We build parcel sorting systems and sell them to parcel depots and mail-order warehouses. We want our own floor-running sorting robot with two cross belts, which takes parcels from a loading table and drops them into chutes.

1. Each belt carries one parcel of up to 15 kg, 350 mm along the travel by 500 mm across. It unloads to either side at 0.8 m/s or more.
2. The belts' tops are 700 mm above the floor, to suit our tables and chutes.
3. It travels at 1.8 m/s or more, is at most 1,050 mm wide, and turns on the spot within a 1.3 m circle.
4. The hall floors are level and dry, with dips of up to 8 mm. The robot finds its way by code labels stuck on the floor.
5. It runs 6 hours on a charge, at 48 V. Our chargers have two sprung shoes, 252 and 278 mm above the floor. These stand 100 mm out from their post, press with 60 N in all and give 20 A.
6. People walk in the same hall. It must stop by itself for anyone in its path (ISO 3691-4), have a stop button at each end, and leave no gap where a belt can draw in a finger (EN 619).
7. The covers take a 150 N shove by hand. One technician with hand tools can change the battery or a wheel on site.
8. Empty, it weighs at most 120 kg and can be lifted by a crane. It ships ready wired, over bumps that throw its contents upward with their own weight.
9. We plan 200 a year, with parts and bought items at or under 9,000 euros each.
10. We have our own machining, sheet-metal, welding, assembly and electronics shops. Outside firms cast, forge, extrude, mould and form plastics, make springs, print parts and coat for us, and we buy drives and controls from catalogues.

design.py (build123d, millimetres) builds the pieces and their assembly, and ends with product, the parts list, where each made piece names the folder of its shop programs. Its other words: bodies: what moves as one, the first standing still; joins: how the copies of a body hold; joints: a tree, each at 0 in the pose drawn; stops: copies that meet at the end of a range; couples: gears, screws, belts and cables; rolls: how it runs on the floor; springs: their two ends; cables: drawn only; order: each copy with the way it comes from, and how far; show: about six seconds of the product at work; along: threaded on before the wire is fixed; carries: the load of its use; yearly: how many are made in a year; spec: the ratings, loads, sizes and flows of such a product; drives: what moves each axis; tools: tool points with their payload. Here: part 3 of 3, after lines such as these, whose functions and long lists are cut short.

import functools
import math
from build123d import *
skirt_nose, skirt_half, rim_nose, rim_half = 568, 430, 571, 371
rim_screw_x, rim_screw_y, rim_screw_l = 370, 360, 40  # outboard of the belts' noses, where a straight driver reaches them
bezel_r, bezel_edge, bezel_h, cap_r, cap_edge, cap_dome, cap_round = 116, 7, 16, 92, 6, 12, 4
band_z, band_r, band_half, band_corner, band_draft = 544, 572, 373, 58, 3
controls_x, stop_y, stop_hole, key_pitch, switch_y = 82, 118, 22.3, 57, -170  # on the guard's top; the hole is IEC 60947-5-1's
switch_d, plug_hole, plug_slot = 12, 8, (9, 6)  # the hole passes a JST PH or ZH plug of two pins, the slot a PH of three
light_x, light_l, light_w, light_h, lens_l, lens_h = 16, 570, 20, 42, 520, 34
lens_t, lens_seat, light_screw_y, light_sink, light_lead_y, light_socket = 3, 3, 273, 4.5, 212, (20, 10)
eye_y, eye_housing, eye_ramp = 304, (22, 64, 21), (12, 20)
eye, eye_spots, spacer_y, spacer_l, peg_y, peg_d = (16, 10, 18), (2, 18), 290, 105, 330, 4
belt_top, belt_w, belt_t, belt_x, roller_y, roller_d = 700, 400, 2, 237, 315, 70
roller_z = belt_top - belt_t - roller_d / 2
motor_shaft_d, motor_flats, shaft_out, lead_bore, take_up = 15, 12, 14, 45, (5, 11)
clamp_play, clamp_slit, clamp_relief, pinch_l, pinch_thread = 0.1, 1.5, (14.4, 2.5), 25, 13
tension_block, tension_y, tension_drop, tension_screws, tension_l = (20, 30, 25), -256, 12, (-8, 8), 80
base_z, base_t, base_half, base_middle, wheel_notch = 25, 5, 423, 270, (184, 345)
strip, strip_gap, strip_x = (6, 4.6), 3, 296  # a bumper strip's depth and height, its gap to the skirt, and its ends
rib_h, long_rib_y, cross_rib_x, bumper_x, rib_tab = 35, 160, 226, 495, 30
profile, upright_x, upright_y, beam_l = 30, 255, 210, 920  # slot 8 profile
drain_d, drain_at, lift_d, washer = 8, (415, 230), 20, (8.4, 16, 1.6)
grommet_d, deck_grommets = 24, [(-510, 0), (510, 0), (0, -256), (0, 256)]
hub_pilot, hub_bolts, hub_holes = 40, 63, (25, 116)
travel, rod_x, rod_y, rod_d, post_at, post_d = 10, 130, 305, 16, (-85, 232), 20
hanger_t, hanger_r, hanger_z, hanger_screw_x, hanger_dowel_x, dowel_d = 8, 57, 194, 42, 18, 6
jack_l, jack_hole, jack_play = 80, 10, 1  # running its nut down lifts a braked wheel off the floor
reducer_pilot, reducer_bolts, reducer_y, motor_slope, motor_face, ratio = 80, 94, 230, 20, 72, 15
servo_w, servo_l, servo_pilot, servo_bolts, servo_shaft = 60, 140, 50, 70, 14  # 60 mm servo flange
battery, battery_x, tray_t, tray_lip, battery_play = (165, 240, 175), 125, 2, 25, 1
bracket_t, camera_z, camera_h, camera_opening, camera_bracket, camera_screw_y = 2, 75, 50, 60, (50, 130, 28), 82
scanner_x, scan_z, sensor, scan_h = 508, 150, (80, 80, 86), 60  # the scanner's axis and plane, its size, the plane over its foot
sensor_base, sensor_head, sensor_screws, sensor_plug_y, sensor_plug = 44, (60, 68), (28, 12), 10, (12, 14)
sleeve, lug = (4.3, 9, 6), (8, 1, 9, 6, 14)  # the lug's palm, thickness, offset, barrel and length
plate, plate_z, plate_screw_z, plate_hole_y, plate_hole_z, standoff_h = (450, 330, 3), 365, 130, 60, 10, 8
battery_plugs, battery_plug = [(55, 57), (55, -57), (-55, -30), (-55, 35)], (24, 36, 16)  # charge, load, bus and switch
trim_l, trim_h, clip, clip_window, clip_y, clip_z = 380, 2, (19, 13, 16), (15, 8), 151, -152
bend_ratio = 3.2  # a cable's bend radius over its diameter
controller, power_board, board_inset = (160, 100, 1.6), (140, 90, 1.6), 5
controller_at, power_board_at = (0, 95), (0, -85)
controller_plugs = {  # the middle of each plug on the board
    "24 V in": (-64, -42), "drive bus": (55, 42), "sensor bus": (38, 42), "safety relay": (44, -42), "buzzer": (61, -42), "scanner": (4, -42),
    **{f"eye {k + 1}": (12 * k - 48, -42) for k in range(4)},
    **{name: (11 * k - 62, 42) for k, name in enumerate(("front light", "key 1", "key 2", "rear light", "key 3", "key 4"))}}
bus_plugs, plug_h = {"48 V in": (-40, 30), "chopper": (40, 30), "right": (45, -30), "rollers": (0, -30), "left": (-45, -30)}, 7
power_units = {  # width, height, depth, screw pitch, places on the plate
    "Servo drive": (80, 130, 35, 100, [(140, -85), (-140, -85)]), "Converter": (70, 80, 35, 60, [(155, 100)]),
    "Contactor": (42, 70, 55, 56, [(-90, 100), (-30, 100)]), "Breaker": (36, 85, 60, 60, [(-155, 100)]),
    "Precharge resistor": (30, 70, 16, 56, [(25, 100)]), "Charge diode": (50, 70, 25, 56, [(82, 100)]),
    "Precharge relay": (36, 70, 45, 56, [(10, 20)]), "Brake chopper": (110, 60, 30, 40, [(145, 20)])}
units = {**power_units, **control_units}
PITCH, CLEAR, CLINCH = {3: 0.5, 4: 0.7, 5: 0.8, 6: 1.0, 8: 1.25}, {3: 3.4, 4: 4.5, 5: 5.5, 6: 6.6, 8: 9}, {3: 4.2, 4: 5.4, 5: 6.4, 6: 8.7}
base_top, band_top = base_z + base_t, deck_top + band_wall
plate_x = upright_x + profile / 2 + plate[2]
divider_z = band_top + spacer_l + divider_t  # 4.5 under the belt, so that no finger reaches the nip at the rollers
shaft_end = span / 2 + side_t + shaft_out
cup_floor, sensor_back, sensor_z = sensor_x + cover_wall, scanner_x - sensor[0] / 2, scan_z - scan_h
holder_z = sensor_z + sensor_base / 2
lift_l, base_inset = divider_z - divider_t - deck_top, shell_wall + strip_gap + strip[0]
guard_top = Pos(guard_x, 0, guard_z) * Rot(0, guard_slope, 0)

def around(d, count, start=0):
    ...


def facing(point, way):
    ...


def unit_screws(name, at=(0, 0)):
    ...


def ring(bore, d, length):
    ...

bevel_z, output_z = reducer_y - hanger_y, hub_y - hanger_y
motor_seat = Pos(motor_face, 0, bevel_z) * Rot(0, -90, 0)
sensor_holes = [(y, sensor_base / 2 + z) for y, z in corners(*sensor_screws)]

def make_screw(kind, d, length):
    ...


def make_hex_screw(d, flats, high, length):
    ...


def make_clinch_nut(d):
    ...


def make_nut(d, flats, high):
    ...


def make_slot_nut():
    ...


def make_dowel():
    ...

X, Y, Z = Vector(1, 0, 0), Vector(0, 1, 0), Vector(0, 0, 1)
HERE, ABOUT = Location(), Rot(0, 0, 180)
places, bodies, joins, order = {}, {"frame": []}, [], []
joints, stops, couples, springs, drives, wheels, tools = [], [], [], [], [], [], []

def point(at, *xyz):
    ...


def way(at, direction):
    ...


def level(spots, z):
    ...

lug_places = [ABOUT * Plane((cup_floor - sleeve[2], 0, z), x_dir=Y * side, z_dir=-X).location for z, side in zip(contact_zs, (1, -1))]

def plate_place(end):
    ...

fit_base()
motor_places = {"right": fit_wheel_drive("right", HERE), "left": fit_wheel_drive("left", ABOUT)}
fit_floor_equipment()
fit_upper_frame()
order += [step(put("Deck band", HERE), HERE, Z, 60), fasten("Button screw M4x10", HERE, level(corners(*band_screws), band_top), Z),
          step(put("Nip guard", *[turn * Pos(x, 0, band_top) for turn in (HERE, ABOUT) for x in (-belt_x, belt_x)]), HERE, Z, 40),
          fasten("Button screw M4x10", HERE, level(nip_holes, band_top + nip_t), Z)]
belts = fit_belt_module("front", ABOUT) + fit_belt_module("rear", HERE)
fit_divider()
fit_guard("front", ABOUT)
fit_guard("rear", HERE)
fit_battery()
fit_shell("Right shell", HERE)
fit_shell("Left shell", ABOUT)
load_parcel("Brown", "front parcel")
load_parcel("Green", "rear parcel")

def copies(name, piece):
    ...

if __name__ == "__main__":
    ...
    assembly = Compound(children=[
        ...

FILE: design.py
        *copies("Button screw M5x16", make_screw("Button", 5, 16)),  # Button screw M5x16
        *copies("Button screw M6x12", make_screw("Button", 6, 12)),  # Button screw M6x12
        *copies("Button screw M8x20", make_screw("Button", 8, 20)),  # Button screw M8x20
        *copies("Button screw M8x30", make_screw("Button", 8, 30)),  # Button screw M8x30
        *copies("Cap screw M4x12", make_screw("Cap", 4, 12)),  # Cap screw M4x12
        *copies("Cap screw M4x25", make_screw("Cap", 4, 25)),  # Cap screw M4x25
        *copies("Cap screw M4x50", make_screw("Cap", 4, 50)),  # Cap screw M4x50
        *copies("Cap screw M5x16", make_screw("Cap", 5, 16)),  # Cap screw M5x16
        *copies("Cap screw M5x20", make_screw("Cap", 5, 20)),  # Cap screw M5x20
        *copies("Cap screw M5x25", make_screw("Cap", 5, pinch_l)),  # Cap screw M5x25
        *copies("Cap screw M5x40", make_screw("Cap", 5, rim_screw_l)),  # Cap screw M5x40
        *copies("Cap screw M5x8", make_screw("Cap", 5, 8)),  # Cap screw M5x8
        *copies("Cap screw M6x20", make_screw("Cap", 6, 20)),  # Cap screw M6x20
        *copies("Cap screw M8x25", make_screw("Cap", 8, 25)),  # Cap screw M8x25
        *copies("Cap screw M8x50", make_screw("Cap", 8, 50)),  # Cap screw M8x50
        *copies("Clinch nut M4", make_clinch_nut(4)),  # Clinch nut M4
        *copies("Clinch nut M5", make_clinch_nut(5)),  # Clinch nut M5
        *copies("Clinch nut M6", make_clinch_nut(6)),  # Clinch nut M6
        *copies("Dowel", make_dowel()),  # Dowel
        *copies("Hex screw M6x80", make_hex_screw(6, 10, 4, tension_l)),  # Hex screw M6x80
        *copies("Hex screw M8x80", make_hex_screw(8, 13, 5.3, jack_l)),  # Hex screw M8x80
        *copies("Jack nut", make_nut(8, 13, 9.2)),  # Jack nut
        *copies("Lock nut M6", make_nut(6, 10, 3)),  # Lock nut M6
        *copies("Slot nut", make_slot_nut()),  # Slot nut
        *copies("Standoff", ring(3, CLINCH[3], standoff_h)),  # Standoff
        *copies("Stop nut", make_nut(22, 26, 5)),  # Stop nut
        *copies("Switch nut", make_nut(switch_d, 15, 2.5)),  # Switch nut
        *copies("Tapping screw 2.9x9.5", make_screw("Tapping", 2.9, 9.5)),  # Tapping screw 2.9x9.5
        *copies("Washer M8", ring(*washer)),  # Washer M8
    ])


# ======================================================================== product
def made(material, finish, *names):
    return {name: {"folder": name.lower().replace(" ", "_"), "material": material, "finish": finish} for name in names}


def bought(name, what, finish, grams, **more):
    return {name: {"bought": what, "finish": finish, "grams": grams, **more}}


def threads(d, spots, depth, at=HERE, male=False, pitch=None):
    return [{"male": male, "d": d, "pitch": pitch or PITCH[d], "from": point(at, x, y, z), "to": point(at, x, y, z + depth)} for x, y, z in spots]


SHEET, BAR, WHITE, BLACK = "aluminium 5052-H32", "aluminium 6061-T6", "#eceee6 plastic", "#141518 plastic"
SERVO = "brushless servo motor 48 V 400 W 3000 rpm 1.27 N m with 24 V brake and 17-bit safety encoder with sin/cos tracks"
REDUCER = "right-angle planetary reducer 15:1 with flange output"
ROLLER = "brushless motor roller 24 V 100 W, 70 x 404, with 10:1 gear, Hall sensors and a groove for a K6 guide"
CASTER = "swivel caster 75 mm, 60 kg, polyurethane"
STOP = "emergency stop button 22 mm, latching, two NC contacts 24 V"
# The machine screws are bought with a locking nylon patch
STANDARD = {"Cap": "ISO4762", "Button": "ISO7380", "Hex": "ISO4017", "Tapping": "TAPPING", "Clinch": "CLINCH"}
unit_names = {
    "Servo drive": ("servo drive 48 V 15 A, 35 A peak, CAN, 24 V logic and brake supply, with safe stop, safe torque off "
                    "and a socket that passes the encoder's sin/cos tracks on", 450),
    "Converter": ("DC converter 48 V to 24 V 120 W with input fuse", 250),
    "Roller converter": ("DC converter 48 V to 24 V 720 W with two fused outputs of 15 A", 950),
    "Contactor": ("DC contactor 48 V 60 A with mirror contact, coil 24 V", 300), "Breaker": ("DC breaker and isolator 40 A, two poles, lockable", 250),
    "Precharge resistor": ("aluminium-housed resistor 10 ohm 50 W with thermal fuse", 40),
    "Precharge relay": ("force-guided relay 60 V DC 8 A with mirror contact, coil 24 V", 90),
    "Charge diode": ("ideal diode module 80 V 30 A", 80),
    "Brake chopper": ("brake chopper 56.5 V with resistor 3.9 ohm, 100 W, 800 W for 2 s", 300),
    "Roller drive": ("brushless roller drive 24 V 6 A, 12 A peak, CAN, with two-channel safe torque off", 180),
    "Safety relay": ("modular two-channel safety relay 24 V with speed, direction and standstill monitor for two encoders, two inputs for "
                     "safety edges, contactor monitoring, timers, 20 sinking inputs and 16 outputs", 650),
    "Release battery": ("buffer module 24 V 3 A with 0.7 Ah NiMH cells, charger, fuse and wake input", 350),
    "Radio": ("wireless LAN module 24 V with built-in antenna", 120), "Buzzer": ("buzzer 24 V", 25)}
pieces = {
    **made(SHEET, "aluminium", "Base plate", "Long rib", "Cross rib", "Bumper beam", "Caster seat", "Sensor bracket", "Camera bracket",
           "Sensor holder", "Battery tray", "Battery strap", "Power plate", "Control plate"),
    **made(SHEET, "black paint", "Deck plate", "Inner side plate", "Outer side plate", "Divider", "Nip guard"),
    **made("aluminium 6063-T6", "aluminium", "Upright", "Deck beam"),
    **made(BAR, "aluminium", "Wheel carrier", "Reducer hanger", "Top plate", "Support post", "Rod foot", "Wheel hub", "Shell post", "Nose pin",
           "Skirt post", "Lifting post", "Cross bar", "Tension block", "Idler tube", "Idler cap", "Idler spacer"),
    **made("hardened shaft steel", "steel", "Guide rod"), **made("spring steel", "steel", "Wheel spring"),
    **made("steel C45", "steel", "Idler shaft"), **made("stainless steel 304", "stainless steel", "Slider bed"),
    **made("structural steel S355", "zinc steel", "Shaft clamp"), **made("copper", "nickel", "Charging contact", "Terminal sleeve"),
    **made("rubber", "black rubber", "Stop washer"),
    **made("rubber", "black rubber", "Tyre"),
    **made("ABS", WHITE, "Right shell", "Left shell", "Side block", "End block", "Nose block", "Rim block", "Wheel cap"),
    **made("ABS", BLACK, "Wheel bezel", "Sensor panel", "Deck band", "Front guard", "Rear guard", "Light frame"),
    **made("acrylic", "#19e873 plastic", "Light lens"), **made("PA12", BLACK, "Eye housing"),
    **made("FR4", "green", "Power board", "Controller board"), **made("FR4", "white", "Light board"),
    **bought("Servo stator", SERVO, "black paint", 1450), **bought("Servo rotor", SERVO, "steel", 250),
    **bought("Reducer housing", REDUCER, "grey paint", 1900,
             threads=threads(6, level(around(reducer_bolts, 4, 45), 0), -12) + threads(5, level(around(servo_bolts, 4, 45), 0), 12, motor_seat)),
    **bought("Reducer output", REDUCER, "steel", 700, threads=threads(6, level(around(hub_bolts, 6), output_z), -14)),
    **bought("Reducer input", REDUCER, "steel", 120),
    **bought("Ball bushing", "triple-length flanged linear ball bushing 16 x 32 x 103 with pilot and wipers, static moment 73 N m", "steel", 376),
    **bought("Caster plate", CASTER, "zinc steel", 220), **bought("Caster fork", CASTER, "zinc steel", 200),
    **bought("Caster wheel", CASTER, "dark grey plastic", 150),
    **bought("Roller shaft", ROLLER, "steel", 1900), **bought("Roller shell", ROLLER, "zinc steel", 1400),
    # The belt is drawn stretched by 0.2 %, as the tension screws leave it: 640 N a run, where the roller's peak pull of 190 N needs 400.
    **bought("Belt", "endless conveyor belt 400 x 1477 x 2, polyurethane on polyester, with V-guide K6 x 3", "#f1f2e4 plastic", 1200, material="rubber"),
    "Bearing inner ring": {"bought": "BEARING 6001"}, "Bearing outer ring": {"bought": "BEARING 6001"},
    **bought("Battery", "lithium iron phosphate battery 48 V 20 Ah, 15 cells, with fuses, protection, thermistor, charge port, remote switch input "
             "and grips", "#27405c paint", 12000),
    **{name: {"bought": what, "finish": "dark grey paint", "grams": grams, "threads": threads(4, level(unit_screws(name), 0), 8)}
       for name, (what, grams) in unit_names.items()},
    **bought("Code camera", "floor code camera 24 V with ring light", "black paint", 180, threads=threads(4, [(0, -18, 0), (0, 18, 0)], -8)),
    **bought("Bumper strip", "self-adhesive miniature safety edge 6 x 4.6, 1080 long, with 8k2 end resistor", "black rubber", 30, material="rubber"),
    **bought("Obstacle sensor", "safety laser scanner 24 V, PL d, 3 m range, six field sets chosen by four inputs, two safety outputs "
             "and a warning output", "black paint", 600,
             threads=[thread for y, z in sensor_holes for thread in threads(4, [(0, 0, 0)], 8, facing((-sensor[0] / 2, y, z), X))]),
    **bought("Photo-eye", "miniature laser photo-eye 24 V with background suppression, 430 mm range, 2 mm spot", BLACK, 6),
    **bought("Ring lug", "ring lug DIN 46234 4-6, bent 90 degrees", "nickel", 2, material="copper"),
    **bought("Stop body", STOP, "#e2b51c plastic", 35, threads=threads(22, [(0, 0, 0)], -16, male=True, pitch=1)),
    **bought("Stop head", STOP, "#d8261e plastic", 8),
    **bought("Stop nut", "panel nut M22x1", BLACK, 3, threads=threads(22, [(0, 0, 0)], 5, pitch=1)),
    **bought("Power switch", "panel key switch 12 mm, two positions, 60 V", BLACK, 12,
             threads=threads(switch_d, [(0, 0, 0)], -12, male=True, pitch=1)),
    **bought("Switch nut", "panel nut M12x1", "nickel", 2, threads=threads(switch_d, [(0, 0, 0)], 2.5, pitch=1)),
    **bought("Key", "self-adhesive membrane key, 11 x 36", "#e6e8e6 plastic", 1),
    **bought("Grommet", "cable grommet for a 24 hole in 2.5 to 3 sheet", "black rubber", 3, material="rubber"),
    **bought("Edge trim", "clip-on edge trim for 3 sheet, 380 long", "black rubber", 15, material="rubber"),
    **bought("Cable clip", "self-adhesive cable clip 15 x 8", BLACK, 2),
    **bought("Foam pad", "self-adhesive foam pad 36 x 200 x 6", "black rubber", 6, material="foam"),
    **bought("Slot nut", "T-slot nut M5 for slot 8", "zinc steel", 10, threads=threads(5, [(0, 0, 0)], -5.7)),

    **bought("Hex spacer", f"hexagon spacer M4 x {spacer_l}, male and female", "nickel", 40,
             threads=threads(4, [(0, 0, 0)], -10, male=True) + threads(4, [(0, 0, spacer_l)], -10)),
    "Standoff": {"bought": f"STANDOFF M3x{standoff_h}"}, "Dowel": {"bought": f"ISO2338 {dowel_d}x20"}, "Lock nut M6": {"bought": "ISO4035 M6"},
    "Jack nut": {"bought": "ISO7040 M8"}, "Washer M8": {"bought": "ISO7089 M8"}, "Spring shim": {"bought": "ISO7089 M16"},
    **{name: {"bought": f"{STANDARD[name.split()[0]]} {name.split()[-1]}", **({"finish": "blackened steel"} if name.startswith("Cap") else {})}
       for name in places if name.split()[0] in STANDARD and "spacer" not in name},
    **{f"{colour} {part}": {"bought": f"{colour.lower()} cardboard {part}", "finish": finish, "material": "card", "grams": 120, "prop": True}
       for colour, finish in (("Brown", "#b8935c paint"), ("Green", "#86dcd0 paint")) for part in ("box", "lid")},
}


# ======================================================================== cables
POWER, BUS, SIGNAL, SAFETY = "#e0701c plastic", "#6a3fa0 plastic", "grey plastic", "#e2b51c plastic"


def lead(d, *route, body="frame", finish="black rubber"):
    """A cable along straight runs, bent round at each corner; it starts on that body."""
    route = [Vector(p) for p in route]
    runs = [(b - a).normalized() for a, b in zip(route, route[1:])]
    through = [(route[0], runs[0])]
    for corner, before, after in zip(route[1:], runs, runs[1:]):
        reach = bend_ratio * d * math.tan(math.radians(before.get_angle(after)) / 2)
        through += [(corner - before * reach, before), (corner + after * reach, after)]
    through.append((route[-1], runs[-1]))
    on_body = 3 * (body != "frame")
    return {"d": d, "finish": finish, "through": [[body if k < on_body else "frame", point(HERE, *p), way(HERE, to)]
                                                  for k, (p, to) in enumerate(through)]}


def on_plate(name):
    return plate_place(HERE if name in power_units else ABOUT)


def socket(name, copy, row, across, out):
    """From a unit's upper (1) or lower (-1) socket, straight out to that height over the plate."""
    (_, high, deep, _, spots), at = units[name], on_plate(name)
    return [point(at, spots[copy][0] + across, spots[copy][1] + row * (high / 2 - 10), z) for z in (deep + 8, out)]


def plug(name, out):
    """From a plug of one of the two boards, straight out."""
    end, (x, y), size = (HERE, power_board_at, power_board) if name in bus_plugs else (ABOUT, controller_at, controller)
    u, v = {**bus_plugs, **controller_plugs}[name]
    return [point(plate_place(end), x + u, y + v, z) for z in (standoff_h - plate[2] + size[2] + plug_h, out)]


def patch(d, start, end, *between, **more):
    """A cable from one socket to another; both are given from the socket outward."""
    return lead(d, *start, *between, *end[::-1], **more)


def over_plates(d, rear, front, lane, **more):
    """From a socket on the power plate to one on the control plate. It lies on both plates' edge trims, clear of the battery's way out."""
    z = plate_z + plate[1] / 2 + trim_h + d / 2
    return patch(d, rear, front, (rear[1][0], lane, z), (front[1][0], lane, z), **more)


def battery_socket(k, z):
    x, y = battery_plugs[k]
    return [(battery_x + x, y, base_top + tray_t + battery[2] + battery_plug[2]), (battery_x + x, y, z)]


def battery_lead(d, k, end, side, dy, dz, finish=POWER):
    rear = (end[1][0], side * plate_hole_y + dy, plate_z + plate_hole_z + dz)
    start = battery_socket(k, rear[2])
    return patch(d, start, end, *[(upright_x - 25, *rear[1:])] * (start[1][1] != rear[1]), rear, finish=finish)


def motor_leads(side, copy):
    """Power with brake, and encoder. Each leaves its motor in a free loop, which takes up the wheel's travel and ends in a clip on the nearer plate.
    The left pair then runs aft on the long rib, under the battery's way out."""
    at, out, x = motor_places[side], 1 - 2 * copy, plate_x - plate[2] - clip[1] / 2
    for d, z, rise, lane, across in ((7, 60 - servo_l, 110, clip_y + 3.5, 14), (5, 20 - servo_l, 70, clip_y - 4, -14)):
        start, loop = (point(at, 0, servo_w / 2 + 14 + up, z) for up in (0, rise))
        end, low = socket("Servo drive", copy, -1, out * across, 85), base_top + rib_h + d / 2 if copy else 170
        aft = [(-rod_x, -lane - 10, low), (x, -lane - 10, low)] * copy
        yield patch(d, [start, loop], end, (out * x, out * lane, loop[2]), (out * x, out * lane, low), *aft, (*end[1][:2], low), body=f"{side} carrier")


def divider_leads(turn, copy):
    """The motor roller's lead and those of two photo-eyes go down through one grommet, hang in a service loop, and run forward."""
    (_, hole_y), side, placed = deck_grommets[-1], 1 - 2 * copy, lambda *route: [point(turn, *p) for p in route]
    end = socket("Roller drive", copy, 1, 0, 60)
    route = placed((belt_x - shaft_end + lead_bore, roller_y, roller_z), (-4, roller_y, roller_z), (-12, roller_y, 610), (-4, hole_y, 610),
                   (-4, hole_y, 420), (-4, hole_y - 50, 420), (-4, hole_y - 50, 500))
    yield patch(6, route, end, (-120, end[1][1], 500), (-200, end[1][1], 542), (*end[1][:2], 542))
    for k, (y, z) in enumerate(zip(eye_spots, (622, 612))):
        end, under = plug(f"eye {3 + k if copy else 2 - k}", 70), 522 - 6 * k
        down, up, low, lane = hole_y - 4 + 8 * k, hole_y - 30 - 8 * k, 440 - 8 * k, end[1][1]
        route = placed((0, eye_y + y, divider_z), (0, eye_y + y, 660), (11, eye_y + y, z), (4, down, z), (4, down, low), (4, up, low), (4, up, under))
        yield patch(3, route, end, (-120 + 20 * k, lane, under), (-220, lane, 540), (end[1][0], lane, 540), finish=SIGNAL)


def guard_leads(name, turn):
    """Stop button, keys, light bar and power switch: a service loop lets the guard be lifted, then they pass the deck's end grommet."""
    top, hole_x, front = turn * guard_top, deck_grommets[1][0], name == "front"
    placed, relay = lambda *route: [point(turn, *p) for p in route], socket("Safety relay", 0, -1, -8 if front else 8, 160)
    start = [point(top, controls_x, stop_y, z) for z in (-42, -64)]
    loop = placed((485, 230, start[1][2]), (485, 230, 601), (hole_x + 5, 0, 601), (hole_x + 5, 0, 546))
    yield patch(4, start, relay, *loop, *[(-200, 100, 546)] * (not front), (*relay[1][:2], 546), finish=SAFETY)
    key_at, first = lambda k: [(controls_x, k * key_pitch, 0)], 1 if front else 3
    leads = [(key_at(0), socket("Safety relay", 0, -1, 0, 160) if front else socket("Release battery", 0, 1, 5, 125), SAFETY),
             ([(light_x, light_lead_y, 1)], plug(f"{name} light", 36), SIGNAL),
             (key_at(1), plug(f"key {first}", 36), SIGNAL), (key_at(-1), plug(f"key {first + 1}", 36), SIGNAL),
             *[([(controls_x - 10, switch_y, -18)], battery_socket(3, 400), SIGNAL)] * front]
    for k, (start, end, finish) in enumerate(leads if front else leads[::-1]):
        lane, x, high = 2.5 * (k - 2), 496 - 6 * k, 600 + 4 * k
        start = [point(top, *p) for p in [*start, (*start[-1][:2], -40 - 5 * k)]]
        loop = placed((x, -225, start[-1][2]), (x, -225, high), (hole_x - 4, lane, high), (hole_x - 4, lane, 558))
        run = [(-380 if front else -200, end[1][1], 558)] if finish == SIGNAL else [(-200, 80, 552)] * (not front)
        yield patch(2, start, end, *loop, *run, (*end[1][:2], 558 if finish == SIGNAL else 552), finish=finish)


def charging_leads():
    for at, x, across in zip(lug_places, (-424, -446), (-8, 8)):
        start, end = point(at, lug[2], 0, lug[4]), socket("Charge diode", 0, 1, across, 60)
        yield patch(5, [start, (x, *start[1:])], end, (x, start[1], 566), (*end[1][:2], 566), finish=POWER)


def sensor_leads():
    """The scanner's two leads, the camera's, and those of the bumper strips, which come along the right long rib."""
    back, lens_z, y = sensor_plug[1] - sensor_back, camera_z + camera_h - 15, skirt_half - base_inset + strip[0] / 2
    yield patch(7, [(back, sensor_plug_y, holder_z), (-plate_x - 115, sensor_plug_y, holder_z)], socket("Safety relay", 0, -1, 48, 115), finish=SAFETY)
    yield patch(4, [(back, -sensor_plug_y, holder_z), (-plate_x - 135, -sensor_plug_y, holder_z)], plug("scanner", 135), finish=SIGNAL)
    yield patch(5, [(-34, 0, lens_z), (-plate_x - 60, 0, lens_z)], socket("Radio", 0, -1, 20, 60), finish=BUS)
    for end, lane, across in ((1, long_rib_y, -35), (-1, long_rib_y + 10, -45)):
        x, high, relay = end * (strip_x - 12), base_top + rib_h + 6, socket("Safety relay", 0, -1, across, 100)
        start = [(end * strip_x, y, base_z + base_t / 2), (x, y, base_z + base_t / 2)]
        yield patch(3, start, relay, (x, y, high), (x, lane, high), (relay[1][0], lane, high), finish=SAFETY)


# Rails
#   The key switch on the front guard is wired to the pack's remote input: off, the pack gives nothing. The breaker locks it out for service.
#   48 V, 40 A: battery, breaker, Contactor-1, Contactor-2, power board (9 mm silicone cable, 2 x 4 mm2). Contactor-1 and the precharge relay close
#     first, and charge the bus with 5.5 A through the resistor. Contactor-2 bridges relay and resistor after 0.3 s, and the relay opens again,
#     so that either contactor alone isolates. From the board, by 7 mm cables of 2 x 2.5 mm2: the two servo drives and the roller converter,
#     each behind a 20 A fuse, and the chopper, which takes a stop's 290 J from 56.5 V on.
#   48 V, 20 A: the two charging contacts (5 mm, 6 mm2 each), the diode, the pack's fused charge port (7 mm). It needs no supply of its own,
#     so a flat or switched-off robot charges, and the contacts are dead off the charger.
#   24 V, 30 A: the roller converter; to the two roller drives (6 mm, 6 A each and 12 A peak). The contactors switch it.
#   24 V, 5 A: the converter behind the breaker. Controller board with its sensors 0.7 A; through the release battery, safety relay, scanner and
#     coils 0.9 A; on through the relay, logic and brake of each servo drive 0.6 A: 2.8 A in all. With the pack dead or off, the rear middle key
#     wakes the release battery, which feeds relay and brakes for ten minutes.
#   5 V and 3.3 V, 0.2 A: on the controller board.
# Loads and inputs
#   Each wheel motor and its brake: its servo drive, by a 7 mm cable; its encoder: the same drive, by a 5 mm cable.
#   Each motor roller and its Hall sensors: its roller drive, by a 6 mm cable through the roller's shaft.
#   Safety relay, in: two stop buttons, two bumper strips, the scanner's two outputs, both encoders' sin/cos tracks (5 mm, from the servo drives),
#     three mirror contacts, heartbeat and docking request (24 V, sourced by the controller), and each guard's middle key (front: reset; rear,
#     held: opens the brakes with torque off, and only under 0.3 m/s, to push the robot).
#   Safety relay, out: three coils; by a 6 mm cable to each servo drive 24 V, safe stop and torque off; by a 4 mm cable to each roller drive
#     torque off, on two channels; by the scanner's 7 mm cable of 12 cores its 24 V and four field-select lines; "ready" to the controller.
#   Controller board: CAN to the four drives and the battery; CAN and 24 V to radio and code camera; one plug each for the safety relay,
#     the scanner's warning output, the buzzer, four keys and two light bars. Every lead is wired pin to pin,
#     and plugs that fit the same socket have the same pin-out.
# Stops
#   A button, a bumper strip, a lost heartbeat or overspeed takes the rollers' torque off at once (the bed's friction halts a belt in 0.17 m), and has
#     the wheels brake at 1.2 m/s2. At a standstill, or after 2 s, their torque goes off, the brakes close and both contactors drop, until a reset.
#     The scanner brakes the wheels and takes all torque off likewise, but the robot goes on by itself 2 s after its field is clear.
#   133 kg at 1.2 m/s2 on the tyres' 549 N asks a friction of 0.29, and 0.38 in a dip of 10.
#   The relay picks the protective field from the measured speed: 0.4, 0.6, 1.2, 1.9 and 2.7 m from the scanner's axis, up to 0.3, 0.6, 1.2, 1.6
#     and 2.1 m/s. Each is 1.1 x the way of 0.12 s and of braking, plus 0.1 of tolerance, 0.15 for a foot and the nose's 0.06. A longer warning field
#     has the controller slow down first. The docking field spares the charger's outline; it needs the docking request, and under 0.1 m/s.
#   Backward, on the spot and for the first 0.25 m from rest, where the scanner has seen nothing, the relay trips above 0.3 m/s at either wheel.
cables = [
    # 48 V
    battery_lead(9, 1, socket("Breaker", 0, -1, 0, 100), -1, 3, -3),
    battery_lead(7, 0, socket("Charge diode", 0, -1, 0, 70), 1, 0, 0),
    patch(9, socket("Breaker", 0, 1, 6, 100), socket("Contactor", 0, 1, 0, 100), finish=POWER),
    patch(7, socket("Breaker", 0, 1, -6, 120), socket("Converter", 0, 1, 0, 120), finish=POWER),
    patch(9, socket("Contactor", 0, -1, 6, 95), socket("Contactor", 1, 1, -6, 95), finish=POWER),
    patch(9, socket("Contactor", 1, -1, 0, 95), plug("48 V in", 95), finish=POWER),
    patch(4, socket("Contactor", 1, 1, 10, 80), socket("Precharge resistor", 0, 1, 0, 80), finish=POWER),
    patch(4, socket("Precharge resistor", 0, -1, 0, 70), socket("Precharge relay", 0, 1, 6, 70), finish=POWER),
    patch(4, socket("Precharge relay", 0, 1, -6, 80), socket("Contactor", 1, -1, 10, 80), finish=POWER),
    patch(7, plug("right", 70), socket("Servo drive", 0, 1, -27, 70), finish=POWER),
    patch(7, plug("left", 70), socket("Servo drive", 1, 1, 27, 70), finish=POWER),
    patch(7, plug("chopper", 80), socket("Brake chopper", 0, -1, -40, 80), finish=POWER),
    over_plates(7, plug("rollers", 70), socket("Roller converter", 0, 1, -30, 80), -72, finish=POWER),
    # 24 V and buzzer
    patch(6, socket("Roller converter", 0, 1, -10, 105), socket("Roller drive", 0, -1, 18, 105)),
    patch(6, socket("Roller converter", 0, 1, 25, 75), socket("Roller drive", 1, -1, 15, 75)),
    over_plates(5, socket("Converter", 0, -1, 20, 60), socket("Release battery", 0, 1, 20, 60), -40),
    patch(5, socket("Release battery", 0, -1, -30, 95), socket("Safety relay", 0, 1, 55, 95)),
    over_plates(4, socket("Converter", 0, -1, -20, 65), plug("24 V in", 35), 120),
    patch(3, plug("buzzer", 40), socket("Buzzer", 0, 1, 0, 40)),
    # Safety relay: coils with their mirror contacts, servo drives, encoders, roller drives, controller
    over_plates(4, socket("Contactor", 0, -1, -8, 80), socket("Safety relay", 0, 1, 11, 95), -24, finish=SAFETY),
    over_plates(4, socket("Contactor", 1, -1, -11, 80), socket("Safety relay", 0, 1, 0, 95), 0, finish=SAFETY),
    over_plates(4, socket("Precharge relay", 0, -1, 6, 70), socket("Safety relay", 0, 1, -11, 95), 80, finish=SAFETY),
    over_plates(6, socket("Servo drive", 0, 1, -16, 70), socket("Safety relay", 0, 1, -22, 110), 104, finish=SAFETY),
    over_plates(6, socket("Servo drive", 1, 1, 16, 110), socket("Safety relay", 0, 1, 22, 115), -8, finish=SAFETY),
    over_plates(5, socket("Servo drive", 0, 1, -5, 70), socket("Safety relay", 0, 1, -33, 95), 112, finish=SAFETY),
    over_plates(5, socket("Servo drive", 1, 1, 5, 70), socket("Safety relay", 0, 1, 33, 95), -88, finish=SAFETY),
    patch(4, socket("Safety relay", 0, 1, -55, 95), socket("Roller drive", 0, -1, -21, 95), finish=SAFETY),
    patch(4, socket("Safety relay", 0, 1, -44, 145), socket("Roller drive", 1, -1, 0, 145), finish=SAFETY),
    patch(4, socket("Safety relay", 0, 1, 44, 95), plug("safety relay", 95), finish=SAFETY),
    # CAN
    patch(4, plug("drive bus", 50), socket("Roller drive", 1, 1, -18, 50), finish=BUS),
    patch(4, socket("Roller drive", 1, -1, -15, 50), socket("Roller drive", 0, -1, 6, 50),
          *[point(plate_place(ABOUT), x, 80, 50) for x in (100, -100)], finish=BUS),
    over_plates(4, socket("Servo drive", 0, 1, 25, 65), socket("Roller drive", 0, -1, -8, 50), 136, finish=BUS),
    patch(4, socket("Servo drive", 0, 1, 10, 110), socket("Servo drive", 1, 1, -10, 110), finish=BUS),
    battery_lead(4, 2, socket("Servo drive", 1, 1, -25, 80), -1, 4, 5.5, BUS),
    patch(5, plug("sensor bus", 55), socket("Radio", 0, 1, 20, 55), finish=BUS),
    # Sensors, contacts, motors and guards
    *sensor_leads(), *charging_leads(), *motor_leads("right", 0), *motor_leads("left", 1),
    *divider_leads(HERE, 0), *divider_leads(ABOUT, 1), *guard_leads("front", ABOUT), *guard_leads("rear", HERE)]

# ======================================================================== its work
discharge = 260
roller_turn = round(math.degrees(discharge / (roller_d / 2 + belt_t)))
product = {
    "name": "Sorting robot with two cross belts",
    "yearly": 200,
    "pieces": pieces,
    "bodies": bodies,
    "joins": joins,
    "joints": joints,
    "stops": stops,
    "couples": couples,
    "springs": springs,
    "drives": drives,
    "tools": tools,
    "rolls": {"along": [-1, 0, 0], "wheels": wheels},  # it also turns on the spot, by the two wheels' difference
    "cables": cables,
    "order": order,
    "carries": [{"on": [belt], "newtons": 150} for belt in belts],
    "show": [{"move": {"roll": 700}, "seconds": 2},
             {"move": {"front roller": roller_turn, "front parcel": -discharge}, "seconds": 1.2},
             {"move": {"roll": 1100}, "seconds": 1.4},
             {"move": {"rear roller": -roller_turn, "rear parcel": discharge}, "seconds": 1.2}],
    "spec": {"size": [2 * band_r, 2 * (skirt_half + bezel_h + cap_edge + cap_dome), None],
             "grams": 90000,
             "volts": 48, "run_hours": 6},
}
